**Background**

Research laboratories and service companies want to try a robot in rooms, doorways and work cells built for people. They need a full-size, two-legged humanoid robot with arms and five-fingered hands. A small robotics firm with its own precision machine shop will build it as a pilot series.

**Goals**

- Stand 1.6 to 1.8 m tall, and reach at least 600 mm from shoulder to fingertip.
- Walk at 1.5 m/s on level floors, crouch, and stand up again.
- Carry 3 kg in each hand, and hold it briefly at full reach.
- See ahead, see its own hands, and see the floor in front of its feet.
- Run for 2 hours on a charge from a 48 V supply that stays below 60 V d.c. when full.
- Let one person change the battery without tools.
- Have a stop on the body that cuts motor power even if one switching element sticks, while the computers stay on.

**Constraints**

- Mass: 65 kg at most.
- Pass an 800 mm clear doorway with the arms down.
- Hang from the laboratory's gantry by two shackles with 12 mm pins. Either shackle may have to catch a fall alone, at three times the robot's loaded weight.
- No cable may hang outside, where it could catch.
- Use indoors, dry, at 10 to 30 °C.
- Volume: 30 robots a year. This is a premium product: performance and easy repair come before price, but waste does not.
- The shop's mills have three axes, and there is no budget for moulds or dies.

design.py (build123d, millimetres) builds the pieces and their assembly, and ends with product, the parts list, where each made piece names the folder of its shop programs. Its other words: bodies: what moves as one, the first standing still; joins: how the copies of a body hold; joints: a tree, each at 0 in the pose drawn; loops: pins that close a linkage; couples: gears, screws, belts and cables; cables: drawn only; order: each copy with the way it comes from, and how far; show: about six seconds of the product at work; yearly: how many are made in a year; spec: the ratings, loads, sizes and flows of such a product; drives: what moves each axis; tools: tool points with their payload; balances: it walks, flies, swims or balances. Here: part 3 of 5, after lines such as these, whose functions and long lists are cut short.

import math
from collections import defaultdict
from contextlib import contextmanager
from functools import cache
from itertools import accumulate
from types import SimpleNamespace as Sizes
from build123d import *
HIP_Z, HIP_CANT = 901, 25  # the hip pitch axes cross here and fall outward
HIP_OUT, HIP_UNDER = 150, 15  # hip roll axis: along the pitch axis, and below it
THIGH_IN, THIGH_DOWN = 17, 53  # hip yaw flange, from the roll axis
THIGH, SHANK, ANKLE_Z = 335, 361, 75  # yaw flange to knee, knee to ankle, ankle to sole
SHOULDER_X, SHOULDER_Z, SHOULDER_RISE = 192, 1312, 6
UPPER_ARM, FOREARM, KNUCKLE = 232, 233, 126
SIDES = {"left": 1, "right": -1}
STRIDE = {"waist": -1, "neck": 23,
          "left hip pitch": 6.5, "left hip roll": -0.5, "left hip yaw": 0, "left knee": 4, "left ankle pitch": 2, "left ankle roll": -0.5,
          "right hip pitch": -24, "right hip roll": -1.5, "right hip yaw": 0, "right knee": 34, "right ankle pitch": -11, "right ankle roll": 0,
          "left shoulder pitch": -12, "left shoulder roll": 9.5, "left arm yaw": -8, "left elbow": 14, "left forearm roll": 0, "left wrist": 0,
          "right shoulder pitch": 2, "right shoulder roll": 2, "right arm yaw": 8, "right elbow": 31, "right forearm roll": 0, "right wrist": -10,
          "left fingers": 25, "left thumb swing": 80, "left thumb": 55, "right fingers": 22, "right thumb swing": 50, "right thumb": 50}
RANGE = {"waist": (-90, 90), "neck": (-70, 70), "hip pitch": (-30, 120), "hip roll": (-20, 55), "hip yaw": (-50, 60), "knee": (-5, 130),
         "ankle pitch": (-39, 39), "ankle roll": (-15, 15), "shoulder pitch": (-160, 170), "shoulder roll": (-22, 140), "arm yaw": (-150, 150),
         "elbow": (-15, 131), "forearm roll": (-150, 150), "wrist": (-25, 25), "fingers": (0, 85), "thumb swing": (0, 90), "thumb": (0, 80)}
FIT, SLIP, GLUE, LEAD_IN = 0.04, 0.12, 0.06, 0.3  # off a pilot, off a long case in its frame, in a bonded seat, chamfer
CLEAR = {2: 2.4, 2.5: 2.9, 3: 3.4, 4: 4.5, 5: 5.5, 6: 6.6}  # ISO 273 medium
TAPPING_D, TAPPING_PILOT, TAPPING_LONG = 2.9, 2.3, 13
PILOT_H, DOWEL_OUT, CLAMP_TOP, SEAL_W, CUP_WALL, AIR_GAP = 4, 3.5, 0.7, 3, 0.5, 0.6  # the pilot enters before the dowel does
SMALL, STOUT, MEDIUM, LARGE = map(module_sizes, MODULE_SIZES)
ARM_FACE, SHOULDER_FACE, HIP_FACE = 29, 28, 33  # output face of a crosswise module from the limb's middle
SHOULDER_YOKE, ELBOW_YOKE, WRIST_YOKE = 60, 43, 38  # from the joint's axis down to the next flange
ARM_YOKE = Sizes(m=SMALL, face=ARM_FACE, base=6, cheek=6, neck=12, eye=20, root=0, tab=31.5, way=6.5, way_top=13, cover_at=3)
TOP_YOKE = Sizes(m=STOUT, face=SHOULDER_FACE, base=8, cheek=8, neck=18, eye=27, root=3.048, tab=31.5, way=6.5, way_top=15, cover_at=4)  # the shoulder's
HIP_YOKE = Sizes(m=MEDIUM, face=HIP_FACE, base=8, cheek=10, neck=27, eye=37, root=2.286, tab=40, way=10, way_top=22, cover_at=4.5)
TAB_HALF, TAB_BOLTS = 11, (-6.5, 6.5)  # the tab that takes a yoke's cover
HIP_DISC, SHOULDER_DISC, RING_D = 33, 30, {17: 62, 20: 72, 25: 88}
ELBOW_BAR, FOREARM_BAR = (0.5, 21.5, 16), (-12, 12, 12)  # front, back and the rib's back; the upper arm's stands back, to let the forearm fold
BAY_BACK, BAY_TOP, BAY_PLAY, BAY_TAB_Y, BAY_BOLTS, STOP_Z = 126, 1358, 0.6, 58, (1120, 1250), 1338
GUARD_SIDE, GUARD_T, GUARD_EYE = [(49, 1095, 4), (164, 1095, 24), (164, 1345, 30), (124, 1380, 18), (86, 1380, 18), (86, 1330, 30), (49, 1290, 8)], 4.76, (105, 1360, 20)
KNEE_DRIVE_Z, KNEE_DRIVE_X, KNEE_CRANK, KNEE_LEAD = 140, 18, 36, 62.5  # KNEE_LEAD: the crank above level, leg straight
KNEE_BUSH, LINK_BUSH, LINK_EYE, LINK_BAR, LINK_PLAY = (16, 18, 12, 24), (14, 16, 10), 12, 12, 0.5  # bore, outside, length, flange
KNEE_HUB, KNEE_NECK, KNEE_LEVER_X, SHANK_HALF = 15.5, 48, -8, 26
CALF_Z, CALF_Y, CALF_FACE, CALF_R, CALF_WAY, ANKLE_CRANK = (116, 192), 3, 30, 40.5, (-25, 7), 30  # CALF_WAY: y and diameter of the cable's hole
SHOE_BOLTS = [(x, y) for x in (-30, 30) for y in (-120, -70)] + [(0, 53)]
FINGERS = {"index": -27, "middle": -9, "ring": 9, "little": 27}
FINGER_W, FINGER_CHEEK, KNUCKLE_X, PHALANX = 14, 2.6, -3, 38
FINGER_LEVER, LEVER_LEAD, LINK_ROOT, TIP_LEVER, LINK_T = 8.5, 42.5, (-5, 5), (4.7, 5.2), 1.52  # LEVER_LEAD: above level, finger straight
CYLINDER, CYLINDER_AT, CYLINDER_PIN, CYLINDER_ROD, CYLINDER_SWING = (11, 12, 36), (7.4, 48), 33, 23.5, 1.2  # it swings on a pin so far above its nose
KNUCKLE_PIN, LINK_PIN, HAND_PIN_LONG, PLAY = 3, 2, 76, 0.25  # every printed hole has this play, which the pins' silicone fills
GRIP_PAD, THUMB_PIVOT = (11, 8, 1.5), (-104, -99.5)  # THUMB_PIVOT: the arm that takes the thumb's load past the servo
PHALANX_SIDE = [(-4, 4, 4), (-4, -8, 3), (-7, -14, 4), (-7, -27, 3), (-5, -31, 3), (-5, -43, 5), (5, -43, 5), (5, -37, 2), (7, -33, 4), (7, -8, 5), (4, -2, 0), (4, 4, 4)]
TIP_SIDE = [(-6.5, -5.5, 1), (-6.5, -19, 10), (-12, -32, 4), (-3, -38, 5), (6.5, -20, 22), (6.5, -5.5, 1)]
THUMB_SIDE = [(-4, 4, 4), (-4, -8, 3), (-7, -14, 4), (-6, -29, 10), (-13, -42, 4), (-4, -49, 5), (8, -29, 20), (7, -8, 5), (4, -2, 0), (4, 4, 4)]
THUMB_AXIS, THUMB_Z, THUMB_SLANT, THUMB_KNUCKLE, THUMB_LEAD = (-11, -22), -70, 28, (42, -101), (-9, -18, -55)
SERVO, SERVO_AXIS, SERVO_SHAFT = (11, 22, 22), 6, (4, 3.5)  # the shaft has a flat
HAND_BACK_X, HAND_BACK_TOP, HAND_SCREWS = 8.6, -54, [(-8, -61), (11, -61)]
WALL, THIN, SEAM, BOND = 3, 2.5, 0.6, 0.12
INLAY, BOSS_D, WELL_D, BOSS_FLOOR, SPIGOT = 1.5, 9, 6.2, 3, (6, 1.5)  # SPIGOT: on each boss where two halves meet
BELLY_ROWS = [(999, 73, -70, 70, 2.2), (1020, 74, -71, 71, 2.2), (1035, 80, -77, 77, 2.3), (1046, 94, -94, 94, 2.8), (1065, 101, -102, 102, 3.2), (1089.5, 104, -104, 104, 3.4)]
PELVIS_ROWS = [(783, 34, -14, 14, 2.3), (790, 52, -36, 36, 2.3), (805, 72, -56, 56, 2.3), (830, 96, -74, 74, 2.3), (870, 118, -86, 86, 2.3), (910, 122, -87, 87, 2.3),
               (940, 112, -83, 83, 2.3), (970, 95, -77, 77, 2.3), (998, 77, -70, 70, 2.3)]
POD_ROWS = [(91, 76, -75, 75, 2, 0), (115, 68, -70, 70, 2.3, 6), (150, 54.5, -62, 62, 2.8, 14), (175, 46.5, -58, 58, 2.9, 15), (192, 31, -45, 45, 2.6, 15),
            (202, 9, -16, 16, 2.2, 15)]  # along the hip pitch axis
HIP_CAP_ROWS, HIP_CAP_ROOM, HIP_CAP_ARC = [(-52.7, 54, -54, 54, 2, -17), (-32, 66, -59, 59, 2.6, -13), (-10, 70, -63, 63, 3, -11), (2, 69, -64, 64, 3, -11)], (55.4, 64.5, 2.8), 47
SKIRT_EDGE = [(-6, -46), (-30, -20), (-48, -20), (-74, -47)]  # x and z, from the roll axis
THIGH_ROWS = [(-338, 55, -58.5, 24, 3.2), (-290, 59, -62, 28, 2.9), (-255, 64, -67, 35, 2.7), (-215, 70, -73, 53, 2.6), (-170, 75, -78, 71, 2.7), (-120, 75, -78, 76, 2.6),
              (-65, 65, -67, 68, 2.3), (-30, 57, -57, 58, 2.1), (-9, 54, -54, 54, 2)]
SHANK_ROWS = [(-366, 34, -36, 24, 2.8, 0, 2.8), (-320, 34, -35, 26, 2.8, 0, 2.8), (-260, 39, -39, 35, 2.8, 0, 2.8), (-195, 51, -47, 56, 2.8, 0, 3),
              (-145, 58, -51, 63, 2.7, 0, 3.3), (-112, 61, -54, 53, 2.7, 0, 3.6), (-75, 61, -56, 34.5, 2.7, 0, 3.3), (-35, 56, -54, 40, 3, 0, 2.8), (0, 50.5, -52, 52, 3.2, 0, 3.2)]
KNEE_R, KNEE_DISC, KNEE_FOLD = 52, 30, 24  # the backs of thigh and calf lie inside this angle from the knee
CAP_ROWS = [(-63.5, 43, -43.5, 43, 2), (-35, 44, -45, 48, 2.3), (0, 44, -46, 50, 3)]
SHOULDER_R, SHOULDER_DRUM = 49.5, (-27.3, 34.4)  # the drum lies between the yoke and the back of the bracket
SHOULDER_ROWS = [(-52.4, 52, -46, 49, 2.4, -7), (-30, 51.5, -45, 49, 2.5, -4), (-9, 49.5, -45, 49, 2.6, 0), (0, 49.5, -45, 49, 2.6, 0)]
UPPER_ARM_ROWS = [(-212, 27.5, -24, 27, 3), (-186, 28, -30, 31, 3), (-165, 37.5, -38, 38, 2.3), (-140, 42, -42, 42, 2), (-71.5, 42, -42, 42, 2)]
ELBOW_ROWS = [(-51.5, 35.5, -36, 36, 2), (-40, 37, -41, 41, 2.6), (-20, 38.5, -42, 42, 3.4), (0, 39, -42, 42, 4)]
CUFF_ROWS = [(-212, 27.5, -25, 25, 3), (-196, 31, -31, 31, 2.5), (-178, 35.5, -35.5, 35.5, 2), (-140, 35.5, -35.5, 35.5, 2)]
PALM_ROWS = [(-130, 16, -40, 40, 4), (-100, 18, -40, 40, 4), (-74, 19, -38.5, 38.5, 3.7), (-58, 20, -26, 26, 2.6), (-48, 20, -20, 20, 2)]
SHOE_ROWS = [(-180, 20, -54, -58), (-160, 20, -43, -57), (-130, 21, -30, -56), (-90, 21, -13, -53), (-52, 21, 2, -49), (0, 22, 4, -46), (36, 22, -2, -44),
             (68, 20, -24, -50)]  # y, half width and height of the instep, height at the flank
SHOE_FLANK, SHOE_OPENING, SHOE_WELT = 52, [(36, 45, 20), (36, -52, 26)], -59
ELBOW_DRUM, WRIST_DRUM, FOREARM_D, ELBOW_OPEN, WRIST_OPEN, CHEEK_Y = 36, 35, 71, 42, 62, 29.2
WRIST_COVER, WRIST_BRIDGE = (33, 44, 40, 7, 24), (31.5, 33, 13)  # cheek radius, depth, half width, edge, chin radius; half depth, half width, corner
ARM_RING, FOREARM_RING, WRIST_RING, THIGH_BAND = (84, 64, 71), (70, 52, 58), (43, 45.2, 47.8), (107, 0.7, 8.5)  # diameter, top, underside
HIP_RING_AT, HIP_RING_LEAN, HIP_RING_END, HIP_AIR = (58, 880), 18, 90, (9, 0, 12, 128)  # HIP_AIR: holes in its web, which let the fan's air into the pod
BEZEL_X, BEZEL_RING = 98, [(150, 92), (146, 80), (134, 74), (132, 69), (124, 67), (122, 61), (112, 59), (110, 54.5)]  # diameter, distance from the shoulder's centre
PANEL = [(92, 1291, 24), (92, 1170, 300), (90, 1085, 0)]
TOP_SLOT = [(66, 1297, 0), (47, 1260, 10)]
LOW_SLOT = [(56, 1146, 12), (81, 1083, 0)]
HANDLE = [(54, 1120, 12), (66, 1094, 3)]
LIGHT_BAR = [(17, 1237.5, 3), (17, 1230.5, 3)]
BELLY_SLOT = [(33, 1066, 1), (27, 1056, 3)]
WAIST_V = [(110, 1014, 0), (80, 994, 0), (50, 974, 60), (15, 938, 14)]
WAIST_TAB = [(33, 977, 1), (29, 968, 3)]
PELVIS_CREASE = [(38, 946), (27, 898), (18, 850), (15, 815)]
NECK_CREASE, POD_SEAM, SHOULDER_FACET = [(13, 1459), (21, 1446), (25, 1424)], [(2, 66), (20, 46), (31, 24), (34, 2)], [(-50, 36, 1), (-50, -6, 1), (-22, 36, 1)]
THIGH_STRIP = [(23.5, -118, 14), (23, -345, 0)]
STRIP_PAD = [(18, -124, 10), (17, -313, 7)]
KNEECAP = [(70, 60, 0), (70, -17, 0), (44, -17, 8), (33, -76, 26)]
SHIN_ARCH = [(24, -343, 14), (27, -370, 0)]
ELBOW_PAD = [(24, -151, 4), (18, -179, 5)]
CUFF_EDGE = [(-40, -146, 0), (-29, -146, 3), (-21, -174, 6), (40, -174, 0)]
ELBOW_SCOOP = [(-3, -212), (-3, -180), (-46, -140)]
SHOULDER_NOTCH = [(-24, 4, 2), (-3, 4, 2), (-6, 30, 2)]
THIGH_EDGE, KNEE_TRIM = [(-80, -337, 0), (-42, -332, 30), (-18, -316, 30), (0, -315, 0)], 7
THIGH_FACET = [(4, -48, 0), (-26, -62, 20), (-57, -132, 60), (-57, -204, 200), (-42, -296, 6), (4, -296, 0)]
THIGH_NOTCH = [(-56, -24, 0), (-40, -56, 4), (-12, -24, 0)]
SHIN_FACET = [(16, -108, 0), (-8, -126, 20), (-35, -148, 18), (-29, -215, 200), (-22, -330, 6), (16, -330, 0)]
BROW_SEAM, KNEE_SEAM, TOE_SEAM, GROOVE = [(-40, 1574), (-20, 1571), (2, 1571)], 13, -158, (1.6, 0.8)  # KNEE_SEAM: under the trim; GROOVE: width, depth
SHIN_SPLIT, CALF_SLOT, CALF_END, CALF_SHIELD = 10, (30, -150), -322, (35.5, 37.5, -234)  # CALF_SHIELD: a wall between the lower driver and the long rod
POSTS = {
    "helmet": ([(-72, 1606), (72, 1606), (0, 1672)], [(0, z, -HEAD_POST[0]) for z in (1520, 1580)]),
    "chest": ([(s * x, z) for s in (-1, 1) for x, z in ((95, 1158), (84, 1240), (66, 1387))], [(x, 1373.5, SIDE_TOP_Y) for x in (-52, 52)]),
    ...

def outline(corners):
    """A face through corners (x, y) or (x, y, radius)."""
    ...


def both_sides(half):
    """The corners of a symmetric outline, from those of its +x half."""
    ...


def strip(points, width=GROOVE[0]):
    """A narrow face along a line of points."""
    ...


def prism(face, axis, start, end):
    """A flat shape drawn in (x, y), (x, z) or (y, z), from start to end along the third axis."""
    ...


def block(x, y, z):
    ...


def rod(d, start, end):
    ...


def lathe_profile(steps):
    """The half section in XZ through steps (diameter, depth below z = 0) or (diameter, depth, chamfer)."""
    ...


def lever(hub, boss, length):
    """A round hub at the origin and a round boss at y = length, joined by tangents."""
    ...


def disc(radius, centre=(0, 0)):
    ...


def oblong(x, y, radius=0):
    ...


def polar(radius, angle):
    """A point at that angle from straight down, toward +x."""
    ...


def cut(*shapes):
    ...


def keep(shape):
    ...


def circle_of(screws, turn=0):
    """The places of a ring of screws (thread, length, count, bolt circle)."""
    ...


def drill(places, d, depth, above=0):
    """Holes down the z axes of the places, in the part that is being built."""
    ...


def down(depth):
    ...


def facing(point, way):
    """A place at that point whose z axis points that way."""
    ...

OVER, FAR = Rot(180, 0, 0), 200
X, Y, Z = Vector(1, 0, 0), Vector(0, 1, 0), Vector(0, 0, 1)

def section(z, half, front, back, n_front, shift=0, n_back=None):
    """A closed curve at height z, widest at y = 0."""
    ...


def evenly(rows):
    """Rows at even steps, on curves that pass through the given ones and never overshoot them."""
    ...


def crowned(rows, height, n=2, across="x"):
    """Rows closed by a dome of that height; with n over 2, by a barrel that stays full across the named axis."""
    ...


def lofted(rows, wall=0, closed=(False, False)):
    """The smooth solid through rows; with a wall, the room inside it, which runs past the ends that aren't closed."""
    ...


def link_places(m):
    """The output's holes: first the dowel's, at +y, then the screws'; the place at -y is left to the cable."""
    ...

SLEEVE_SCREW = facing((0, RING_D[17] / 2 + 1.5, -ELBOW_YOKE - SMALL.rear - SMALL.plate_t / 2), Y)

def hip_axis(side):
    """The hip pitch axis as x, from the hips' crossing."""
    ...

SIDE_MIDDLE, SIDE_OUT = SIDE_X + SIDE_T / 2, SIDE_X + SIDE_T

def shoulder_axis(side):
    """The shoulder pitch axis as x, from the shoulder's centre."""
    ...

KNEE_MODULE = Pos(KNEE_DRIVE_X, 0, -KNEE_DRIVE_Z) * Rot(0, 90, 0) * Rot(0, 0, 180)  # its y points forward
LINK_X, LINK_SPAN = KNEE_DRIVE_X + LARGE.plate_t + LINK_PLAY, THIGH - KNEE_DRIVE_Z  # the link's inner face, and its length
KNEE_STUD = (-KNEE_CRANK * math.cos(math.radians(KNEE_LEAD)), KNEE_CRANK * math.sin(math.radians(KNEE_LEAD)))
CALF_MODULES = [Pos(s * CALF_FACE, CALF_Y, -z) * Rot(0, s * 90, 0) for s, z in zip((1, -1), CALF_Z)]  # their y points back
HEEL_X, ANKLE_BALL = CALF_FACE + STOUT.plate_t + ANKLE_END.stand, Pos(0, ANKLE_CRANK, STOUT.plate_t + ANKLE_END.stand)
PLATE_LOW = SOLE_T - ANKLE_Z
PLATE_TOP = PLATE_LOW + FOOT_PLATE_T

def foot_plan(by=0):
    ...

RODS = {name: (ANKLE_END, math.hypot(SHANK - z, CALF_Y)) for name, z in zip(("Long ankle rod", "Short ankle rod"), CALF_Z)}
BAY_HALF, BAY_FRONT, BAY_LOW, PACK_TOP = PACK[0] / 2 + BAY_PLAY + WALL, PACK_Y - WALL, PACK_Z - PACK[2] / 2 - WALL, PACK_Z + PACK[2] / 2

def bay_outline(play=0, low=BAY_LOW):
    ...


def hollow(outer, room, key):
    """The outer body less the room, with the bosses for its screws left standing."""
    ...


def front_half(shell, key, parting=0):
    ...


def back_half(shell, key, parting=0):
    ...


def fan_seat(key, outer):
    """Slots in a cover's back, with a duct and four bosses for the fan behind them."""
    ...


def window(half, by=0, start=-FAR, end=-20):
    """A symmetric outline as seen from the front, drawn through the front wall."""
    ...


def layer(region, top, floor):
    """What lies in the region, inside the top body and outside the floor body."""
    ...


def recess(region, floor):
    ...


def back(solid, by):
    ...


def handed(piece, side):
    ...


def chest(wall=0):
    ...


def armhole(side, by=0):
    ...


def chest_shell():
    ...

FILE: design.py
def make_back_shell():
    with BuildPart() as piece:
        back_half(chest_shell(), "chest")
        cut(prism(bay_outline(SEAM, 1070), "y", 50, FAR))
        cut(*(block((s * (BAY_HALF - 22), s * (SIDE_OUT + GUARD_T + SEAM)), (50, FAR), (1070, BAY_TOP)) for s in (-1, 1)),
            *(block((s * (SIDE_OUT - SEAM), s * (SIDE_OUT + GUARD_T + SEAM)), (50, FAR), (BAY_TOP, GUARD_SIDE[3][1] + 1)) for s in (-1, 1)))
    return piece.part


def chest_inlay(region, proud):
    return layer(region, back(chest(), -proud), back(chest(), INLAY + 0.5 - BOND))


def make_chest_panel():
    with BuildPart() as piece:
        add(chest_inlay(window(PANEL, 0.4, end=-40), 1.5))
        cut(window(TOP_SLOT), window(LOW_SLOT), window(LIGHT_BAR))
    return piece.part


def make_sensor_window():
    with BuildPart() as piece:
        add(chest_inlay(window(TOP_SLOT, 0.3), -0.5))
        keep(window(PANEL, 0.4))
    return piece.part


def make_chest_grille():
    with BuildPart() as piece:
        add(chest_inlay(window(LOW_SLOT, 0.3), -0.5))
        cut(window(HANDLE), *(block((x - 1.5, x + 1.5), (-FAR, -80), (1127, 1139)) for x in range(-42, 43, 7)))
    return piece.part


def make_chest_handle():
    return chest_inlay(window(HANDLE, 0.3), 5)


def make_light_bar():
    return chest_inlay(window(LIGHT_BAR, 0.2), 1.8)


@cache
def bezel():
    with BuildPart() as ring:
        revolve(lathe_profile([(0, BEZEL_RING[0][1]), *BEZEL_RING, (0, BEZEL_RING[-1][1])]), Axis.Z)
    axis = shoulder_axis(1) * Rot(0, 90, 0)
    with BuildPart() as piece:
        add(armhole(1, 0.4))
        keep(chest().fuse(axis * ring.part))
        cut(chest(WALL + 0.5))
        drill([axis], MEDIUM.od + 2 * BOND, 110)
    return piece.part


def make_shoulder_bezel(side):
    """Its bore is bonded on the shoulder pitch module."""
    return handed(bezel(), side)


@cache
def belly(wall=0):
    return lofted(BELLY_ROWS, wall)


@cache
def belly_shell():
    return hollow(belly(), belly(WALL), "belly")


def make_belly_front():
    with BuildPart() as piece:
        front_half(belly_shell(), "belly")
        recess(window(BELLY_SLOT), back(belly(), 1.8))
    return piece.part


def make_belly_back():
    with BuildPart() as piece:
        back_half(belly_shell(), "belly")
    return piece.part


# ---- Pelvis and hips

@cache
def pelvis(wall=0):
    return lofted(PELVIS_ROWS, wall, (True, False))


def hip_face(side, by=0):
    """The slanted plane on which the pelvis ends; its z points outward."""
    return Pos(side * HIP_RING_AT[0], 0, HIP_RING_AT[1]) * Rot(0, side * (90 + HIP_RING_LEAN), 0) * Pos(0, 0, by)


@cache
def pelvis_shell():
    with BuildPart() as shell:
        add(hollow(pelvis(), pelvis(WALL), "pelvis"))
        cut(*(hip_face(s) * block((-FAR, FAR), (-FAR, FAR), (0, FAR)) for s in (-1, 1)))
    return shell.part


def make_pelvis_front():
    with BuildPart() as piece:
        front_half(pelvis_shell(), "pelvis")
        cut(window(WAIST_V, end=FAR))
        for s in (-1, 1):
            recess(prism(strip([(s * x, z) for x, z in PELVIS_CREASE], 2), "y", -FAR, -20), back(pelvis(), 1))
    return piece.part


def make_pelvis_back():
    with BuildPart() as piece:
        back_half(pelvis_shell(), "pelvis")
        fan_seat("pelvis", back(pelvis(), -1))
        cut(window(WAIST_V, end=FAR))
    return piece.part


def make_waist_front():
    with BuildPart() as piece:
        add(pelvis_shell())
        keep(window(WAIST_V, end=0))
        recess(window(WAIST_TAB), back(pelvis(), 1.5))
    return piece.part


def make_waist_back():
    with BuildPart() as piece:
        add(pelvis_shell())
        keep(window(WAIST_V, start=0, end=FAR))
    return piece.part


@cache
def hip_ring():
    """A cone from the pelvis's edge to the pod's; its web is bonded on the hip pitch module."""
    face = hip_face(1, SEAM)
    edge = (face.inverse() * pelvis()).intersect(Face.make_rect(2 * FAR, 2 * FAR)).faces()[0].outer_wire()
    fine, turns = [edge @ (k / 720) for k in range(720)], [Y.rotate(Axis.Z, 15 * k) for k in range(24)]
    points = [min(fine, key=lambda p: p.get_angle(way)) for way in turns]
    axis, (_, half, front, *_) = hip_axis(1) * Rot(0, 90, 0), POD_ROWS[0]

    def cone(wall, start, end):
        inner = Wire([Edge.make_spline([p - p.normalized() * wall + Z * start for p in points], periodic=True, parameters=list(range(25)))])
        return Solid.make_loft([face * inner, axis * section(end, half - wall / 2, front + wall / 2, -front - wall / 2, 2)], ruled=True)

    with BuildPart() as room:
        add(cone(WALL + 1.5, -0.5, HIP_RING_END))
        cut(axis * block((-FAR, FAR), (-FAR, FAR), (HIP_RING_END - 4, FAR)))
    with BuildPart() as piece:
        add(cone(0, 0, HIP_RING_END))
        cut(room.part)
        drill([axis], LARGE.od + 2 * BOND, 0, FAR)
        drill([axis * Pos(0, 0, HIP_RING_END) * p for p in circle_of(HIP_AIR)], HIP_AIR[0], 4)
    return piece.part


def make_hip_ring(side):
    return handed(hip_ring(), side)


@cache
def pod_sweep():
    """The body of revolution about the roll axis that cap and skirt slide over."""
    radius, half, n = HIP_CAP_ROOM
    edge = Edge.make_spline([Vector(radius * (1 - abs(y / half) ** n) ** (1 / n), y) for y in range(-56, 57, 8)])
    return Rot(0, -90, 0) * Solid.revolve(Face(Wire([edge, *Wire.make_polygon([edge @ 1, (0, 56), (0, -56), edge @ 0], close=False).edges()])), 360, Axis.Y)

def skirt_region(by=0):
    corners = [(x, z + by) for x, z in SKIRT_EDGE]
    return prism(outline([*corners, (corners[-1][0], -80), (corners[0][0], -80)]), "y", -THIGH_BAND[0] / 2 - by, THIGH_BAND[0] / 2 + by)


@cache
def pod(wall=0):
    return Rot(0, HIP_CANT, 0) * Pos(-HIP_OUT, 0, HIP_UNDER) * Rot(0, 90, 0) * lofted(POD_ROWS, wall, (False, True))


@cache
def pod_shell():
    """About the roll axis, open below and outside for the yoke."""
    low, slot = RANGE["hip roll"][0], HIP_FACE + HIP_YOKE.cheek + 1
    with BuildPart() as shell:
        add(hollow(pod(), pod(THIN), "pod"))
        cut(prism(outline([(0, 0), (-40, -28), (-66, -22), (-70, -80), (80, -80), polar(80, 90)]), "y", -slot, slot))
        cut(Rot(0, -low, 0) * skirt_region(1.5), block((-40, 0), (-THIGH_BAND[0] / 2 - 1.5, THIGH_BAND[0] / 2 + 1.5), (-80, -40)))
        cut(prism(outline([*((x + 1, z + 1) for x, z in SKIRT_EDGE[:2]), (SKIRT_EDGE[1][0], -46)]), "y", -THIGH_BAND[0] / 2, 0))  # so that the front comes off past the skirt
        cut(block((36, RING_D[25] / 2 + 0.4), (30, POSTS["pod"][1][0][2] + 0.3), (-1, 9)))  # room for the hip bracket's rim
    return shell.part


@cache
def pod_half(half):
    with BuildPart() as piece:
        half(pod_shell(), "pod")
        if half is front_half:
            recess(prism(strip(POD_SEAM), "y", -FAR, -10), back(pod(), GROOVE[1]))
    return piece.part


def make_pod_front(side):
    return handed(pod_half(front_half), side)


def make_pod_back(side):
    return handed(pod_half(back_half), side)


def hip_cap_seats(side=1):
    return [facing((x - side * THIGH_IN, HIP_YOKE.tab + BOSS_FLOOR, HIP_YOKE.cover_at - THIGH_DOWN), Y) for x in TAB_BOLTS]


@cache
def hip_cap():
    """Rolls with the thigh and slides over the pod's slot."""
    yoke, low, seats, (left, right) = HIP_YOKE, HIP_CAP_ROWS[0][0], hip_cap_seats(), (k * TAB_HALF - THIGH_IN for k in (-1, 1))
    _, y, z = seats[0].position
    with BuildPart() as piece:
        add(lofted(HIP_CAP_ROWS))
        cut(pod_sweep())
        cut(prism(outline([(-FAR, -HIP_CAP_ARC), (HIP_CAP_ARC, -HIP_CAP_ARC, HIP_CAP_ARC), (HIP_CAP_ARC, FAR), (-FAR, FAR)]), "y", -FAR, FAR))
        cut(block((-FAR, 24), (-yoke.face - yoke.cheek - 0.4, yoke.tab), (-FAR, FAR)), block((-FAR, left - 1), (0, FAR), (-FAR, FAR)),
            block((-FAR, SKIRT_EDGE[0][0] + 0.3), (-FAR, 0), (-FAR, FAR)))
        add(block((left, right), (yoke.tab, yoke.tab + 8), (low, z + 4.5)))
        cut(block((-FAR, right + 0.5), (y, FAR), (z + 2, 0)))
        drill(seats, WELL_D, 0, FAR)
        drill(seats, CLEAR[3], BOSS_FLOOR)
    return piece.part


def make_hip_cap(side):
    return handed(hip_cap(), side)


@cache
def hip_skirt():
    """Closes the hip in front and inside, and slides up into the pod; its foot is bonded on the yoke."""
    d, low, cheek = THIGH_BAND[0], HIP_CAP_ROWS[0][0], -HIP_YOKE.face - HIP_YOKE.cheek - BOND
    with BuildPart() as room:
        add(rod(d - 2 * THIN, (-THIGH_IN, 0, low), (-THIGH_IN, 0, 0)))
        cut(block((-FAR, FAR), (-FAR, cheek), (low, low + 6)))
    with BuildPart() as piece:
        add(rod(d, (-THIGH_IN, 0, low), (-THIGH_IN, 0, 0)))
        keep(skirt_region())
        cut(room.part, pod_sweep(), block((-FAR, FAR), (15, FAR), (-FAR, FAR)))
    return piece.part


def make_hip_skirt(side):
    return handed(hip_skirt(), side)


def make_joint_ring(ring, bore):
    """The black ring at a turning seam, bonded on what it goes round."""
    d, top, low = ring
    with BuildPart() as piece:
        revolve(lathe_profile([(bore + 2 * BOND, top, LEAD_IN), (d, top, 0.8), (d, low, 0.8), (bore + 2 * BOND, low, LEAD_IN)]), Axis.Z)
    return piece.part


# ---- Legs

@cache
def thigh(wall=0):
    return lofted(THIGH_ROWS, wall)


def under_thigh(rise=0):
    return prism(outline([*((y, z + rise, r) for y, z, r in THIGH_EDGE), (9, THIGH_EDGE[-1][1] + rise), (9, -2 * FAR), (-80, -2 * FAR)]), "x", -FAR, FAR)


@cache
def thigh_shell():
    fold = [(y, -THIGH - z) for y, z in (polar(KNEE_DISC + 8, KNEE_FOLD), polar(60, KNEE_FOLD))]
    with BuildPart() as shell:
        add(hollow(thigh(), thigh(WALL), "thigh"))
        cut(under_thigh(), prism(outline([(0.5, -2 * FAR), (0.5, THIGH_EDGE[-1][1] + 2.5), *fold, (fold[1][0] - 3, 74 - THIGH), (FAR, 74 - THIGH), (FAR, -2 * FAR)]), "x", -FAR, FAR))
    return shell.part


def make_thigh_front():
    with BuildPart() as piece:
        front_half(thigh_shell(), "thigh")
        cut(under_thigh(KNEE_TRIM))
        recess(window(THIGH_STRIP), back(thigh(), INLAY))
        for s in (-1, 1):
            recess(prism(outline(THIGH_FACET), "x", s * 26, s * FAR), Pos(-s * 1.4, 0) * thigh())
            recess(prism(outline([(y, z + 6, r) for y, z, r in THIGH_NOTCH]), "x", s * 24, s * FAR), Pos(-s * 1.2, 0.6) * thigh())
    return piece.part


def make_thigh_back():
    with BuildPart() as piece:
        back_half(thigh_shell(), "thigh")
        fan_seat("thigh", back(thigh(), -1))
    return piece.part


def make_knee_trim():
    with BuildPart() as piece:
        add(layer(under_thigh(KNEE_TRIM), thigh(), thigh(WALL)))
        cut(under_thigh(), block((-FAR, FAR), (-0.2, FAR), (-2 * FAR, 0)))
    return piece.part


def make_thigh_strip():
    with BuildPart() as piece:
        add(layer(window(THIGH_STRIP, 0.3), back(thigh(), -1), back(thigh(), INLAY - BOND)))
        cut(under_thigh(KNEE_TRIM + 0.2))
        recess(layer(window(STRIP_PAD), None, window(STRIP_PAD, 1.6)), back(thigh(), 0))
    return piece.part


@cache
def shank(wall=0):
    return lofted(crowned(SHANK_ROWS, KNEE_R - 0.5, 2.6), wall, (False, True))


@cache
def shank_shell():
    """Open above and behind the knee, outside two discs, for the thigh to fold into."""
    with BuildPart() as gap:
        add(prism(outline([(0, 0), polar(60, KNEE_FOLD), (polar(60, KNEE_FOLD)[0] - 3, -72), (FAR, -72), (FAR, FAR), polar(FAR, -143)]), "x", -FAR, FAR))
        cut(rod(2 * KNEE_DISC, (-FAR, 0, 0), (FAR, 0, 0)))
    with BuildPart() as shell:
        add(hollow(shank(), shank(THIN + 0.2), "shank"))
        cut(gap.part)
    return shell.part


def make_shin():
    with BuildPart() as piece:
        front_half(shank_shell(), "shank", SHIN_SPLIT)
        add(shank(1) & block((CALF_SHIELD[1] + 0.7, FAR), (SHIN_SPLIT - 2, SHIN_SPLIT), (CALF_SHIELD[2], CALF_SLOT[1])))  # closes the gap beside the calf's shield
        cut(window(KNEECAP, end=FAR), window(SHIN_ARCH, end=0))
        for s in (-1, 1):
            recess(prism(outline(SHIN_FACET), "x", s * 14, s * FAR), Pos(-s * 1.3, 0) * shank())
    return piece.part


def make_kneecap():
    with BuildPart() as piece:
        add(shank_shell())
        keep(window(KNEECAP, end=FAR))
        cut(block((-FAR, FAR), (SHIN_SPLIT, FAR), (-FAR, KNEECAP[1][1] - 0.01)))
        cut(prism(oblong((KNEE_STUD[0] - LINK_EYE - 1.5, FAR), (KNEE_STUD[1] - LINK_EYE, FAR), LINK_EYE), "x", LINK_X - 1.5, LINK_X + LINK_BUSH[2] + 4))  # the link works here
        recess(prism(strip([(y, z + THIGH - KNEE_SEAM) for y, z, _ in THIGH_EDGE[:2]]), "x", -FAR, FAR), back(shank(), GROOVE[1]))
    return piece.part


def make_calf_cover():
    (x, z), (inside, outside, floor), crank = CALF_SLOT, CALF_SHIELD, ANKLE_CRANK + 3 - CALF_Z[0]
    with BuildPart() as piece:
        back_half(shank_shell(), "shank", SHIN_SPLIT)
        add([back(shank(), -1) & block((start, FAR), (SHIN_SPLIT, FAR), (floor, top)) for start, top in ((inside, z), (SHANK_HALF + 1, floor + 2))])
        cut(block((-FAR, FAR), (0, FAR), (KNEECAP[1][1] - 0.3, FAR)), block((-FAR, FAR), (0, FAR), (-2 * FAR, CALF_END)))
        cut(prism(outline([(-x, -2 * FAR), (-x, z, 10), (-FAR, z), (-FAR, -2 * FAR)]), "y", 0, FAR), block((x, FAR), (0, FAR), (-2 * FAR, floor)),  # the rods run here
            prism(outline([(outside, -2 * FAR), (outside, crank, 10), (FAR, crank), (FAR, -2 * FAR)]), "y", 0, FAR))
    return piece.part


def instep(wall=0):
    """The shoe's top: a crowned middle facet between two sloping ones."""
    wires = []
    for y, half, top, flank in evenly(SHOE_ROWS)[::2] + [SHOE_ROWS[-1]]:
        points = [Vector(x, y, z - wall * 1.3) for x, z in ((SHOE_FLANK, flank), ((SHOE_FLANK + half) / 2 + 2, (flank + top) / 2 + 2), (half, top - 3), (0, top))]
        points += [Vector(-p.X, y, p.Z) for p in points[-2::-1]]
        foot = Wire.make_polygon([points[-1], (-SHOE_FLANK, y, -90), (SHOE_FLANK, y, -90), points[0]], close=False)
        wires.append(Wire([*(Edge.make_three_point_arc(*points[k:k + 3]) for k in (0, 2, 4)), *foot.edges()]))
    return Solid.make_loft(wires)


def make_shoe():
    with BuildPart() as room:
        add(prism(foot_plan(THIN), "z", PLATE_LOW - 1, FAR))
        keep(instep(THIN))
        cut(*(rod(BOSS_D, (x, y, PLATE_TOP), (x, y, FAR)) for x, y in SHOE_BOLTS))
    with BuildPart() as piece:
        add(prism(foot_plan(), "z", PLATE_LOW + 0.2, FAR))
        keep(instep())
        cut(room.part, prism(outline(both_sides(SHOE_OPENING)), "z", PLATE_TOP + 20, FAR))
        cut(layer(prism(foot_plan(-1), "z", SHOE_WELT - 1.5, SHOE_WELT), None, prism(foot_plan(0.9), "z", -FAR, FAR)))
        recess(block((-FAR, FAR), (TOE_SEAM, TOE_SEAM + GROOVE[0]), (SHOE_WELT + 1, 0)), instep(GROOVE[1]))
        drill([Pos(x, y, PLATE_TOP) * OVER for x, y in SHOE_BOLTS], TAPPING_PILOT, 10)
    return piece.part


# ---- Arms. A drum goes round each crosswise module, between the cheeks of the cover on its yoke

def beside_drum(face, axis="y", ends=(0.8 - CHEEK_Y, CHEEK_Y - 0.8)):
    """What the cheeks sweep, on both sides of a drum."""
    return [prism(face, axis, end, math.copysign(FAR, end)) for end in ends]


@cache
def shoulder(wall=0):
    return Rot(0, 90, 0) * lofted(crowned(SHOULDER_ROWS, SHOULDER_R, 2.6, "y"), wall, (False, True))


@cache
def shoulder_shell():
    (low, high), reach = (limit - SHOULDER_RISE for limit in RANGE["shoulder roll"]), CAP_ROWS[-1][1] + 1
    start, end = Vector(polar(reach, low - 90)), Vector(polar(reach, high + 90))
    sweep = Face(Wire([Edge.make_three_point_arc(end, polar(reach, (low + high) / 2 + 180), start),
                       *Wire.make_polygon([start, start + Vector(polar(FAR, low)), polar(2 * FAR, 60), end + Vector(polar(FAR, high)), end], close=False).edges()]))
    with BuildPart() as shell:
        add(hollow(shoulder(), shoulder(THIN), "shoulder"))
        cut(*beside_drum(sweep, ends=SHOULDER_DRUM))
        cut(Rot(0, -low, 0) * prism(outline([(-FAR, -46), (-16, -46), (0, -50), (0, -FAR), (-FAR, -FAR)]), "y", -FAR, FAR))  # armpit
        recess(prism(outline([(0, 0), polar(FAR, low - 5), (0, -FAR)]), "y", -FAR, FAR), rod(2 * (SHOULDER_YOKE - TOP_YOKE.base - 0.8), (0, -FAR, 0), (0, FAR, 0)))  # the yoke's base passes here
    return shell.part


@cache
def shoulder_half(half):
    with BuildPart() as piece:
        half(shoulder_shell(), "shoulder")
        if half is front_half:
            recess(prism(outline(SHOULDER_NOTCH), "x", 20, FAR), Pos(-1.4, 0) * shoulder())
            recess(prism(outline(SHOULDER_FACET), "y", -FAR, -10), back(shoulder(), 1.2))
    return piece.part


def make_shoulder_front(side):
    return handed(shoulder_half(front_half), side)


def make_shoulder_back(side):
    return handed(shoulder_half(back_half), side)


def cheeks(rows, n, key):
    rows = crowned(rows, rows[-1][1] - 0.3, n, "y")
    return hollow(lofted(rows), lofted(rows, THIN, (False, True)), key)


@cache
def cap_shell():
    front, rear = SHOULDER_DRUM[0] - 0.8, SHOULDER_DRUM[1] + 0.8
    with BuildPart() as shell:
        add(cheeks(CAP_ROWS, 3, "cap"))
        cut(rod(2 * SHOULDER_R + 2, (0, front, 0), (0, rear, 0)), prism(outline([(-45, -64.2), (-36, -53.4), (-27, -49.2), (0, -49.2), (0, -32), (FAR, -32), (FAR, FAR), (-45, FAR)]), "y", front, rear))
        cut(prism(oblong((-FAR, -32), (-38, 4), 4), "y", -SHOULDER_DISC - 0.6, 0))  # room for the bracket's base
    return shell.part


@cache
def cap_half(half):
    with BuildPart() as piece:
        half(cap_shell(), "cap")
    return piece.part


def make_cap_front(side):
    return handed(cap_half(front_half), side)


def make_cap_back(side):
    return handed(cap_half(back_half), side)


def scoop(by=0):
    """What the folded forearm needs of the upper arm's front."""
    (y0, z0), (y1, z1), (y2, z2) = ELBOW_SCOOP
    return prism(outline([(y0 + by, z0), (y1 + by, z1 + 0.4 * by), (y2, z2 + 1.37 * by), (-FAR, z2), (-FAR, z0)]), "x", -FAR, FAR)


def limb_with_drum(rows, length, radius, key, relief=None):
    """A limb's tube that ends in the drum round its crosswise module; its frame comes out at the side, flush."""
    bodies = []
    for wall in (0, THIN):
        with BuildPart() as solid:
            add(lofted(rows, wall))
            if relief:
                cut(relief(wall))
            add(rod(2 * (radius - wall), (0.8 - CHEEK_Y - wall, 0, -length), (CHEEK_Y - 0.8 + wall, 0, -length)))
        bodies.append(solid.part)
    return hollow(*bodies, key)


@cache
def upper_arm_shell():
    with BuildPart() as shell:
        add(limb_with_drum(UPPER_ARM_ROWS, UPPER_ARM, ELBOW_DRUM, "upper arm", scoop))
        cut(*beside_drum(disc(ELBOW_DRUM + 4, (0, -UPPER_ARM)), "x"))
        cut(prism(outline([(0, -UPPER_ARM), (-22, 26 - UPPER_ARM), (-0.2, 47 - UPPER_ARM), (-0.2, -158), (ELBOW_BAR[1] + 0.5, -158), (ELBOW_BAR[1] + 0.5, 44 - UPPER_ARM),
                           (31, 8 - UPPER_ARM)]), "x", -CHEEK_Y, ARM_FACE - SMALL.rear + 0.5))
    return shell.part


def make_upper_arm_front():
    with BuildPart() as piece:
        front_half(upper_arm_shell(), "upper arm")
        cut(layer(window(ELBOW_PAD, end=0), scoop(1.2), scoop()))
    return piece.part


def make_upper_arm_back():
    with BuildPart() as piece:
        back_half(upper_arm_shell(), "upper arm")
    return piece.part


def make_elbow_pad():
    with BuildPart() as piece:
        add(layer(window(ELBOW_PAD, 0.2, end=0), scoop(1.2), scoop(-0.4)))
        cut(*(layer(block((x - 0.7, x + 0.7), (-FAR, 0), (-177, -153)), scoop(0.1), scoop(-1)) for x in range(-15, 16, 6)))  # ribs
        cut(*(layer(block((-16, 16), (-FAR, 0), (z - 0.5, z + 0.5)), scoop(0.05), scoop(-1)) for z in range(-173, -154, 4)))
    return piece.part


@cache
def elbow_shell():
    with BuildPart() as shell:
        add(cheeks(ELBOW_ROWS, 4, "elbow"))
        cut(rod(2 * ELBOW_DRUM + 1.6, (0, -CHEEK_Y, 0), (0, CHEEK_Y, 0)),
            prism(outline([(0, 0), polar(FAR, ELBOW_OPEN), (FAR, FAR), (-FAR, FAR), polar(FAR, -ELBOW_OPEN)]), "y", -CHEEK_Y, CHEEK_Y))
    return shell.part


def make_elbow_cheek(half):
    with BuildPart() as piece:
        half(elbow_shell(), "elbow")
    return piece.part


def cuff_region(by=0):
    return prism(outline([*((y + by, z + by, r) for y, z, r in CUFF_EDGE), (40, -2 * FAR), (-40, -2 * FAR)]), "x", -FAR, FAR)


def make_forearm_sleeve():
    """One tube, seated on the forearm roll module and on the frame's ring; one screw holds it."""
    top, seat, room, ring = FOREARM_RING[2] + 0.4, SMALL.od + 2 * BOND, FOREARM_D - 2 * THIN, -SLEEVE_SCREW.position.Z
    with BuildPart() as piece:
        revolve(lathe_profile([(seat, top, 0.5), (FOREARM_D, top, 0.5), (FOREARM_D, 180), (room, 180), (room, ring + 6), (seat, ring + 4.5), (seat, ring - 4.5), (room, ring - 6),
                               (room, top + 9), (seat, top + 8)]), Axis.Z)
        cut(cuff_region(0.4))
        drill([SLEEVE_SCREW], WELL_D, 0, FOREARM_D / 2)
        drill([SLEEVE_SCREW], CLEAR[3], BOSS_FLOOR)
    return piece.part


@cache
def cuff_shell():
    with BuildPart() as shell:
        add(limb_with_drum(CUFF_ROWS, FOREARM, WRIST_DRUM, "cuff"))
        keep(cuff_region())
        cut(*beside_drum(disc(WRIST_DRUM + 1, (0, -FOREARM)), "x"))
        cut(down(FOREARM) * prism(outline([(0, 0), polar(FAR, -WRIST_OPEN), polar(FAR, WRIST_OPEN)]), "x", -FAR, FAR))
        cut(prism(outline(both_sides([(FOREARM_BAR[1] + 0.5, -180), (FOREARM_BAR[1] + 0.5, 43 - FOREARM), (26, 18 - FOREARM)])), "x", -CHEEK_Y, ARM_FACE - SMALL.rear + 0.5))
    return shell.part


def make_cuff(half):
    with BuildPart() as piece:
        half(cuff_shell(), "cuff")
    return piece.part


@cache
def wrist_shell():
    (radius, low, half, edge, chin), (wide, deep, corner), bodies = WRIST_COVER, WRIST_BRIDGE, []
    for wall in (0, THIN):
        with BuildPart() as cheek:
            add(Rot(0, 180, 0) * prism(lever(radius - wall, chin - wall, low - chin), "y", wall - half, half - wall))
            fillet([e for f in cheek.faces().filter_by(Plane.XZ) for e in f.edges()], edge - wall)
        with BuildPart() as solid:
            add(prism(outline(both_sides([(wide - wall, 0), (wide - wall, wall - low - 0.4, corner - wall)])), "y", wall - deep, deep - wall))
            chamfer([e for f in solid.faces().filter_by(Plane.XZ) for e in f.edges() if e.center().Z < -1], 3 - wall / 2)
            add(cheek.part)
        bodies.append(solid.part)
    with BuildPart() as shell:
        add(hollow(*bodies, "wrist"))
        cut(rod(2 * WRIST_DRUM + 1.6, (0, -CHEEK_Y, 0), (0, CHEEK_Y, 0)), block((-FAR, FAR), (-CHEEK_Y, CHEEK_Y), (-22, FAR)))
        cut(block((-ARM_YOKE.neck - 0.2, ARM_YOKE.neck + 0.2), (-ARM_FACE - ARM_YOKE.cheek - 0.2, -CHEEK_Y), (-WRIST_YOKE - 0.2, 3 - WRIST_YOKE)))  # room for the yoke's corner
        cut(rod(2 * radius - 3, (0, 0, 0), (0, deep + 1, 0)), block((-3, 3), (THIN - half - 1, 0), (-24, 3)))  # for the module's screws, and for the hand's cable
        drill([down(WRIST_YOKE - 3)], 2 * PALM_ROWS[-1][1] + 1, 12)
    return shell.part


def make_wrist_cheek(half):
    with BuildPart() as piece:
        half(wrist_shell(), "wrist")
    return piece.part


# ======== Hands, about the wrist. The left palm faces -x with its thumb in front; a finger hangs from its knuckle and bends toward -x

FINGER_GAP = FINGER_W / 2 - FINGER_CHEEK
CYLINDER_PLACE, CYLINDER_NOSE = Pos(CYLINDER_AT[0], 0, CYLINDER_AT[1]), CYLINDER_AT[1] - CYLINDER_PIN
CYLINDER_TOP, LEVER_EYE = CYLINDER_NOSE + CYLINDER[2], polar(FINGER_LEVER, 90 + LEVER_LEAD)
THUMB_PLACE = Pos(THUMB_KNUCKLE[0], 0, THUMB_KNUCKLE[1]) * Rot(0, -THUMB_SLANT, 0)
LINK_LENGTH = math.dist(LINK_ROOT, (TIP_LEVER[0], TIP_LEVER[1] - PHALANX))


def across(x, z, d, half=FAR):
    return rod(d, (x, -half, z), (x, half, z))


def cylinder_pocket():
    wide, deep, _ = CYLINDER
    return Pos(CYLINDER_AT[0], 0) * block((-wide / 2 - CYLINDER_SWING, wide / 2 + CYLINDER_SWING), (-deep / 2 - PLAY, deep / 2 + PLAY), (CYLINDER_NOSE - 5, CYLINDER_TOP + 0.5))


def pin_hole(x, z, d, length):
    """The pin comes in from behind and stops on a step, through which a drift reaches it."""
    return [rod(d + PLAY, (x, -length / 2, z), (x, FAR, z)), across(x, z, d - 0.6)]


def pad_on(side_view, k):
    """A grip pad's place in the middle of that flank."""
    (x0, z0, _), (x1, z1, _) = side_view[k:k + 2]
    return Plane((x0 + 0.46 * (x1 - x0), 0, z0 + 0.46 * (z1 - z0)), x_dir=Y, z_dir=(z1 - z0, 0, x0 - x1)).location


def make_grip_pad():
    wide, long, thick = GRIP_PAD
    with BuildPart() as piece:
        add(prism(oblong((-wide / 2, wide / 2), (-long / 2, long / 2), 2), "z", 0, thick))
    return piece.part


@cache
def hand_body():
    with BuildPart() as solid:
        add([lofted(PALM_ROWS), rod(2 * PALM_ROWS[-1][1] - 0.4, (0, 0, -WRIST_YOKE), (0, 0, PALM_ROWS[-1][0] - 1))])
    return solid.part


def hand_back_region(by=0):
    return block((HAND_BACK_X, FAR), (-FAR, FAR), (-FAR, HAND_BACK_TOP - by))


@cache
def palm():
    (x, y), (thick, long, high), top = THUMB_AXIS, SERVO, CYLINDER_TOP - KNUCKLE
    with BuildPart() as piece:
        add(hand_body())
        add(rod(SMALL.pilot - 0.3, (0, 0, -WRIST_YOKE), (0, 0, PILOT_H - WRIST_YOKE)))
        cut(hand_back_region())
        for finger in FINGERS.values():
            knuckle = Pos(KNUCKLE_X, finger, -KNUCKLE)
            cut(knuckle * cylinder_pocket(), knuckle * block((-FAR, FAR), (-FINGER_W / 2 - PLAY, FINGER_W / 2 + PLAY), (-FAR, CYLINDER_NOSE - 3)))
        cut(block((-1, FAR), (-29, 29), (top - 1, top + 7)), rod(11, (0, 0, 0), (0, 0, top + 3)), rod(3.5, (0, 0, THUMB_LEAD[2]), THUMB_LEAD))  # ways for the leads
        cut(block((-FAR, -11.5), (-21, 21), (-FAR, CYLINDER_NOSE - 3 - KNUCKLE)))  # the thumb's tip closes into this hollow
        for (at_x, at_z), d in (((0, 0), KNUCKLE_PIN), (LINK_ROOT, LINK_PIN), (CYLINDER_AT, LINK_PIN)):
            cut(*pin_hole(KNUCKLE_X + at_x, at_z - KNUCKLE, d, HAND_PIN_LONG))
        cut(block((-FAR, x + 4.5), (-FAR, y + 4.5), (THUMB_PIVOT[0] - PLAY, THUMB_PIVOT[1] + PLAY)), rod(KNUCKLE_PIN + PLAY, (x, y, -KNUCKLE), (x, y, THUMB_Z - high)))
        cut(block((-FAR, x + thick / 2), (y - SERVO_AXIS - BOND, y - SERVO_AXIS + long + BOND), (THUMB_Z - high - BOND, THUMB_Z + 0.1)),
            block((-FAR, x + 7), (-FAR, y + 7.5), (THUMB_Z, THUMB_Z + 18)), block((x, 0), (y + 9, y + 14), (THUMB_Z - 4, THUMB_Z)))
        drill([facing((3, y, z), -X) for y, z in HAND_SCREWS], WELL_D, 0, FAR)
        drill([facing((3, y, z), -X) for y, z in HAND_SCREWS], CLEAR[3], 10)
        drill([down(WRIST_YOKE) * Rot(0, 0, 90) * p for p in link_places(SMALL)[1:]], TAPPING_PILOT, 11.5)
    return piece.part


def make_palm(side):
    return handed(palm(), side)


@cache
def hand_back():
    with BuildPart() as piece:
        add(hand_body())
        keep(hand_back_region(0.3))
        cut(*(Pos(KNUCKLE_X, y, -KNUCKLE) * cylinder_pocket() for y in FINGERS.values()))
        drill([facing((HAND_BACK_X, y, z), -X) for y, z in HAND_SCREWS], TAPPING_PILOT, 8.2)
    return piece.part


def make_hand_back(side):
    return handed(hand_back(), side)


def finger_root(side_view):
    """A finger's side plates, with the lever that the cylinder's rod is pinned to."""
    add(prism(outline(side_view), "y", -FINGER_W / 2, FINGER_W / 2))
    keep(prism(oblong((-13, 9), (-FINGER_W / 2, FINGER_W / 2), 0), "z", -FAR, FAR))
    add(Rot(0, 90 - LEVER_LEAD, 0) * prism(lever(3.8, 2.8, FINGER_LEVER), "y", -FINGER_W / 2, FINGER_W / 2))
    cut(across(*LEVER_EYE, LINK_PIN + PLAY), across(0, 0, KNUCKLE_PIN + PLAY))


def make_finger():
    with BuildPart() as piece:
        finger_root(PHALANX_SIDE)
        cut(prism(outline([(-20, 20), (20, 20), (20, -10), (5, -10), (5, -25), (20, -25), (20, -60), (-20, -60), (-20, -27), (-5, -27), (-5, -16), (-20, -16)]), "y", -FINGER_GAP, FINGER_GAP))
        cut(across(0, -PHALANX, LINK_PIN + PLAY))
    return piece.part


def make_fingertip():
    tongue = FINGER_GAP - PLAY
    with BuildPart() as piece:
        add(prism(outline(TIP_SIDE), "y", -FINGER_W / 2, FINGER_W / 2))
        chamfer([e for f in piece.faces().filter_by(Plane.XZ) for e in f.edges()], 0.8)
        add([across(0, 0, 9, tongue), block((-4.5, 4.5), (-tongue, tongue), (-7, 0)),
             Rot(0, math.degrees(math.atan2(*TIP_LEVER)), 0) * prism(lever(4, 2.4, math.hypot(*TIP_LEVER)), "y", -tongue, tongue)])
        cut(block((-20, 20), (-LINK_T / 2 - PLAY, LINK_T / 2 + PLAY), (-9, 20)), across(0, 0, LINK_PIN + PLAY), across(*TIP_LEVER, LINK_PIN + PLAY))
    return piece.part


def make_hand_pin(d, length):
    with BuildPart() as pin:
        revolve(lathe_profile([(0, -length / 2), (d, -length / 2, 0.2), (d, length / 2, 0.2), (0, length / 2)]), Axis.Z)
    return pin.part


def make_finger_link():
    """Flat, from its eye on the palm along y."""
    with BuildPart() as piece:
        add(prism(oblong((-1.5, 1.5), (0, LINK_LENGTH)), "z", -LINK_T / 2, LINK_T / 2))
        add([prism(disc(2.3, (0, y)), "z", -LINK_T / 2, LINK_T / 2) for y in (0, LINK_LENGTH)])
        drill([Pos(0, y) for y in (0, LINK_LENGTH)], LINK_PIN + PLAY, 2, 2)
    return piece.part


def make_thumb():
    with BuildPart() as piece:
        finger_root(THUMB_SIDE)
        cut(block((-20, 20), (-FINGER_GAP, FINGER_GAP), (-11, 20)))
    return piece.part


def flatted_shaft(play=0):
    d, over_flat = SERVO_SHAFT
    return (disc(d / 2 + play) & oblong((-d, over_flat - d / 2 + play), (-d, d))).faces()[0]


def make_thumb_base():
    """Swings on the servo above and on a pin below, and holds the thumb's cylinder."""
    half, top, out, (low, high) = FINGER_W / 2 + 2.5, CYLINDER_TOP + 3, CYLINDER_AT[0] + CYLINDER[0] / 2 + CYLINDER_SWING + 2, THUMB_PIVOT
    with BuildPart() as piece:
        add(THUMB_PLACE * prism(oblong((-3.5, out), (-half, half), 3), "z", 4, top))
        add(THUMB_PLACE * prism(outline([(-4.5, 8), (-4.5, -4.5, 4.5), (6, -4.5, 4), (out - 3, 8)]), "y", -half, half))
        add(Rot(0, 0, -90) * prism(oblong((-6, 6), (-6, 22), 5.9), "z", THUMB_Z + 1, THUMB_Z + 8))
        add([prism(outline([(0, low), (22, low, 4), (34, low + 13), (29, low + 20), (20, high), (0, high)]), "y", -4, 4), rod(8, (0, 0, low), (0, 0, high))])
        cut(THUMB_PLACE * cylinder_pocket(), THUMB_PLACE * block((-1, out - 2), (-FINGER_W / 2 - PLAY, FINGER_W / 2 + PLAY), (-20, CYLINDER_NOSE)),
            THUMB_PLACE * block((-7, 20), (-FINGER_W / 2 - PLAY, FINGER_W / 2 + PLAY), (-20, 9)))
        cut(THUMB_PLACE * across(0, 0, KNUCKLE_PIN + PLAY), THUMB_PLACE * across(*CYLINDER_AT, LINK_PIN + PLAY), rod(KNUCKLE_PIN + PLAY, (0, 0, low), (0, 0, high)))
        cut(prism(flatted_shaft(PLAY / 2), "z", THUMB_Z, THUMB_Z + 8))
        drill([THUMB_PLACE * Pos(CYLINDER_AT[0], 0, top)], 3.5, 5)  # the cylinder's lead
    return piece.part


def make_cylinder_case():
    """Coreless motor, gearing and screw in one case, about its pin; the rod leaves it downward."""
    wide, deep, long = CYLINDER
    with BuildPart() as case:
        add(prism(oblong((-wide / 2, wide / 2), (-deep / 2, deep / 2), 1), "z", -CYLINDER_PIN, long - CYLINDER_PIN))
        cut(down(CYLINDER_PIN) * rod(3.6, (0, 0, 0), (0, 0, 4)), down(CYLINDER_PIN) * rod(7.1, (0, 0, 2.5), (0, 0, 18.5)), across(0, 0, LINK_PIN + 0.1))
    return case.part


def make_cylinder_rod():
    """About its eye."""
    with BuildPart() as piece:
        add([rod(3.5, (0, 0, 0), (0, 0, CYLINDER_ROD)), rod(7, (0, 0, CYLINDER_ROD), (0, 0, CYLINDER_ROD + 4)), across(0, 0, 4.6, FINGER_GAP - PLAY)])
        cut(across(0, 0, LINK_PIN + 0.1))
    return piece.part


def make_servo_case():
    thick, long, high = SERVO
    with BuildPart() as case:
        add(block((-thick / 2, thick / 2), (-SERVO_AXIS, long - SERVO_AXIS), (-high, 0)))
        cut(rod(SERVO_SHAFT[0] + 0.1, (0, 0, 0), (0, 0, -3)), rod(8.1, (0, 0, -2.95), (0, 0, -6.05)))
    return case.part


def make_servo_shaft():
    with BuildPart() as shaft:
        revolve(lathe_profile([(0, 0), (SERVO_SHAFT[0], 0), (SERVO_SHAFT[0], 3), (8, 3), (8, 6), (0, 6)]), Axis.Z)
        add(prism(flatted_shaft(), "z", 0, 7))
    return shaft.part


# ======== Links and axes

FRAME, JOINTS, LOOPS, COUPLES, DRIVES = {"pelvis": Location()}, {}, [], [], []
COPIES, BODIES, JOINS, ORDER, UNITS = defaultdict(list), defaultdict(list, pelvis=[]), [], [[]], {}


def aim(frame, way):
    """A direction of that frame, in the product's."""
    return (frame * Pos(way)).position - frame.position


def solved(error, low, high):
    """The angle between low and high at which a linkage closes."""
    for _ in range(40):
        middle = (low + high) / 2
        low, high = (middle, high) if error(middle) * error(low) > 0 else (low, middle)
    return low


def hinge(name, on, moves, offset, axis, angle=None):
    angle = STRIDE.get(name, 0) if angle is None else angle
    FRAME[moves] = FRAME[on] * offset * Location((0, 0, 0), axis, angle)
    JOINTS[name] = {"type": "hinge", "on": on, "moves": moves, "axis": axis}

def push_rod(name, crank, top, link, low):
    """A rod with a ball at each end, from a crank to the link that it moves."""
    FRAME[name] = Plane(top, x_dir=aim(FRAME[crank], Z).project_to_plane(Plane(top, z_dir=top - low)), z_dir=top - low).location
    JOINTS[name] = {"type": "ball", "on": crank, "moves": name, "axis": Z}
    LOOPS.append(({"between": [name, link], "type": "ball"}, FRAME[name] * down((top - low).length), Z))


def leg_links(side, s):
    name = (side + " {}").format
    hinge(name("hip pitch"), "pelvis", name("hip"), hip_axis(s), -X)
    hinge(name("hip roll"), name("hip"), name("hip yoke"), pod_place(s), -s * Y)
    hinge(name("hip yaw"), name("hip yoke"), name("thigh"), Pos(-s * THIGH_IN, 0, -THIGH_DOWN), s * Z)
    hinge(name("knee"), name("thigh"), name("shank"), down(THIGH), X)
    hinge(name("ankle pitch"), name("shank"), name("ankle cross"), down(SHANK), X)
    hinge(name("ankle roll"), name("ankle cross"), name("foot"), Location(), Y)
    hinge(name("knee crank"), name("thigh"), name("knee crank"), KNEE_MODULE, Z, STRIDE[name("knee")] - KNEE_LEAD)
    hinge(name("knee link"), name("knee crank"), name("knee link"), Pos(0, KNEE_CRANK, LINK_X - KNEE_DRIVE_X), Z, 90 + KNEE_LEAD - STRIDE[name("knee")])
    LOOPS.append(({"between": [name("shank"), name("knee link")]}, FRAME[name("knee link")] * Pos(0, LINK_SPAN), Z))
    for which, place, x, (_, span) in zip(("upper", "lower"), CALF_MODULES, (HEEL_X, -HEEL_X), RODS.values()):
        heel = (FRAME[name("foot")] * Pos(x, ANKLE_CRANK)).position

        def ball(angle):
            return (FRAME[name("shank")] * place * Rot(0, 0, angle) * ANKLE_BALL).position

        angle = solved(lambda a: (ball(a) - heel).length - span, -75, 75)
        hinge(name(f"{which} crank"), name("shank"), name(f"{which} crank"), place, Z, angle)
        push_rod(name(f"{which} rod"), name(f"{which} crank"), ball(angle), name("foot"), heel)


def cylinder_links(finger, on, knuckle, angle):
    """The cylinder swings on its pin, and its rod is pinned to the finger's lever."""
    case, ram, reach = finger + " cylinder", finger + " rod", Vector(polar(FINGER_LEVER, 90 + LEVER_LEAD - angle)) - Vector(CYLINDER_AT)
    hinge(case, on, case, knuckle * CYLINDER_PLACE, Y, math.degrees(math.atan2(-reach.X, -reach.Y)))
    FRAME[ram] = FRAME[case] * down(reach.length)
    JOINTS[ram] = {"type": "slide", "on": case, "moves": ram, "axis": -Z}
    LOOPS.append(({"between": [ram, finger]}, FRAME[ram], Y))


def knuckle_place(s, y):
    return Pos(s * KNUCKLE_X, y, -KNUCKLE) * Rot(0, 0, 90 - s * 90)


def pod_place(s):
    return Pos(s * HIP_OUT, 0, -HIP_UNDER) * Rot(0, -s * HIP_CANT, 0)


def arm_links(side, s):
    name = (side + " {}").format
    hinge(name("shoulder pitch"), "torso", name("shoulder"), shoulder_axis(s), -X)
    hinge(name("shoulder roll"), name("shoulder"), name("shoulder yoke"), Rot(0, s * SHOULDER_RISE, 0), -s * Y)
    hinge(name("arm yaw"), name("shoulder yoke"), name("upper arm"), Location(), s * Z)
    hinge(name("elbow"), name("upper arm"), name("elbow yoke"), down(UPPER_ARM), -X)
    hinge(name("forearm roll"), name("elbow yoke"), name("forearm"), Location(), s * Z)
    hinge(name("wrist"), name("forearm"), name("hand"), down(FOREARM), -X)
    for finger, y in FINGERS.items():
        knuckle, angle, (finger, tip, link) = knuckle_place(s, y), STRIDE[name("fingers")], (name(finger + end) for end in ("", " tip", " link"))

        def reach(curl):
            return (Rot(0, angle, 0) * down(PHALANX) * Rot(0, curl, 0) * Pos(TIP_LEVER[0], 0, TIP_LEVER[1])).position - Vector(LINK_ROOT[0], 0, LINK_ROOT[1])

        curl = solved(lambda a: reach(a).length - LINK_LENGTH, -10, 110)
        hinge(finger, name("hand"), finger, knuckle, Y, angle)
        hinge(tip, finger, tip, down(PHALANX), Y, curl)
        hinge(link, name("hand"), link, knuckle * Pos(LINK_ROOT[0], 0, LINK_ROOT[1]) * Rot(-90, 0, 0), Z, math.degrees(math.atan2(-reach(curl).X, -reach(curl).Z)))
        LOOPS.append(({"between": [tip, link]}, FRAME[link] * Pos(0, LINK_LENGTH), Z))
        cylinder_links(finger, name("hand"), knuckle, angle)
    hinge(name("thumb swing"), name("hand"), name("thumb base"), Pos(s * THUMB_AXIS[0], THUMB_AXIS[1]) * Rot(0, 0, -90), -s * Z)
    hinge(name("thumb"), name("thumb base"), name("thumb"), THUMB_PLACE, Y)
    cylinder_links(name("thumb"), name("thumb base"), THUMB_PLACE, STRIDE[name("thumb")])


def links():
    hinge("waist", "pelvis", "torso", Location(), Z)
    hinge("neck", "torso", "head", Location(), Z)
    for side, s in SIDES.items():
        leg_links(side, s)
        arm_links(side, s)


links()
FRAME["pelvis"] = down(min((FRAME["left foot"] * Pos(v.X, v.Y, -ANKLE_Z)).position.Z for v in foot_plan().vertices()))
LOOPS.clear()
links()


# ======== Putting together. A place is in its link's frame, and a way is in the piece's own

def fit(piece, body, *places):
    """Copies of a piece on a link; gives their names."""
    COPIES[piece] += [FRAME[body] * place for place in places]
    names = [f"{piece}-{k + 1}" for k in range(len(COPIES[piece]))][-len(places):]
    BODIES[body] += names
    return names


def step(names, frame=None, way=None, travel=0):
    """The way is a direction, or a list of moves from the place outward."""
    how = {} if way is None else {"path": [tuple(aim(frame, w)) for w in way]} if isinstance(way, list) else {"from": tuple(aim(frame, way)), "travel": travel}
    ORDER[-1].append({"put": names, **how})


def put(piece, body, place=Location(), way=None, travel=100, **joins):
    """One copy, with what it is glued to or pressed in."""
    name, = fit(piece, body, place)
    step([name], FRAME[body] * place, way, travel)
    JOINS.extend([name, other, how] for how, other in joins.items())
    return name


def screws(d, length, body, seats, piece=None):
    names = fit(piece or f"Screw M{d}x{length}", body, *seats)
    step(names, FRAME[body] * seats[0], Z, length + 8)


@contextmanager
def bench(name, frame=None, way=None, travel=100):
    """What is put together aside, and then fitted as one."""
    ORDER.append([])
    yield
    steps = ORDER.pop()
    ORDER[-1].append({"group": name, "steps": steps})
    step(["@" + name], frame, way, travel)


def next_copy(piece):
    return f"{piece}-{len(COPIES[piece]) + 1}"


def two_rings(piece, inner, outer, way):
    """A bearing; each ring is (link, place), and then the copy that it is joined to and how, unless it is clamped or floats."""
    names = [fit(f"{piece} {ring}", *where[:2])[0] for ring, where in (("inner", inner), ("outer", outer))]
    step(names, FRAME[inner[0]] * inner[1], way, 80)
    JOINS.extend([name, *ring[2:]] for name, ring in zip(names, (inner, outer)) if ring[2:])
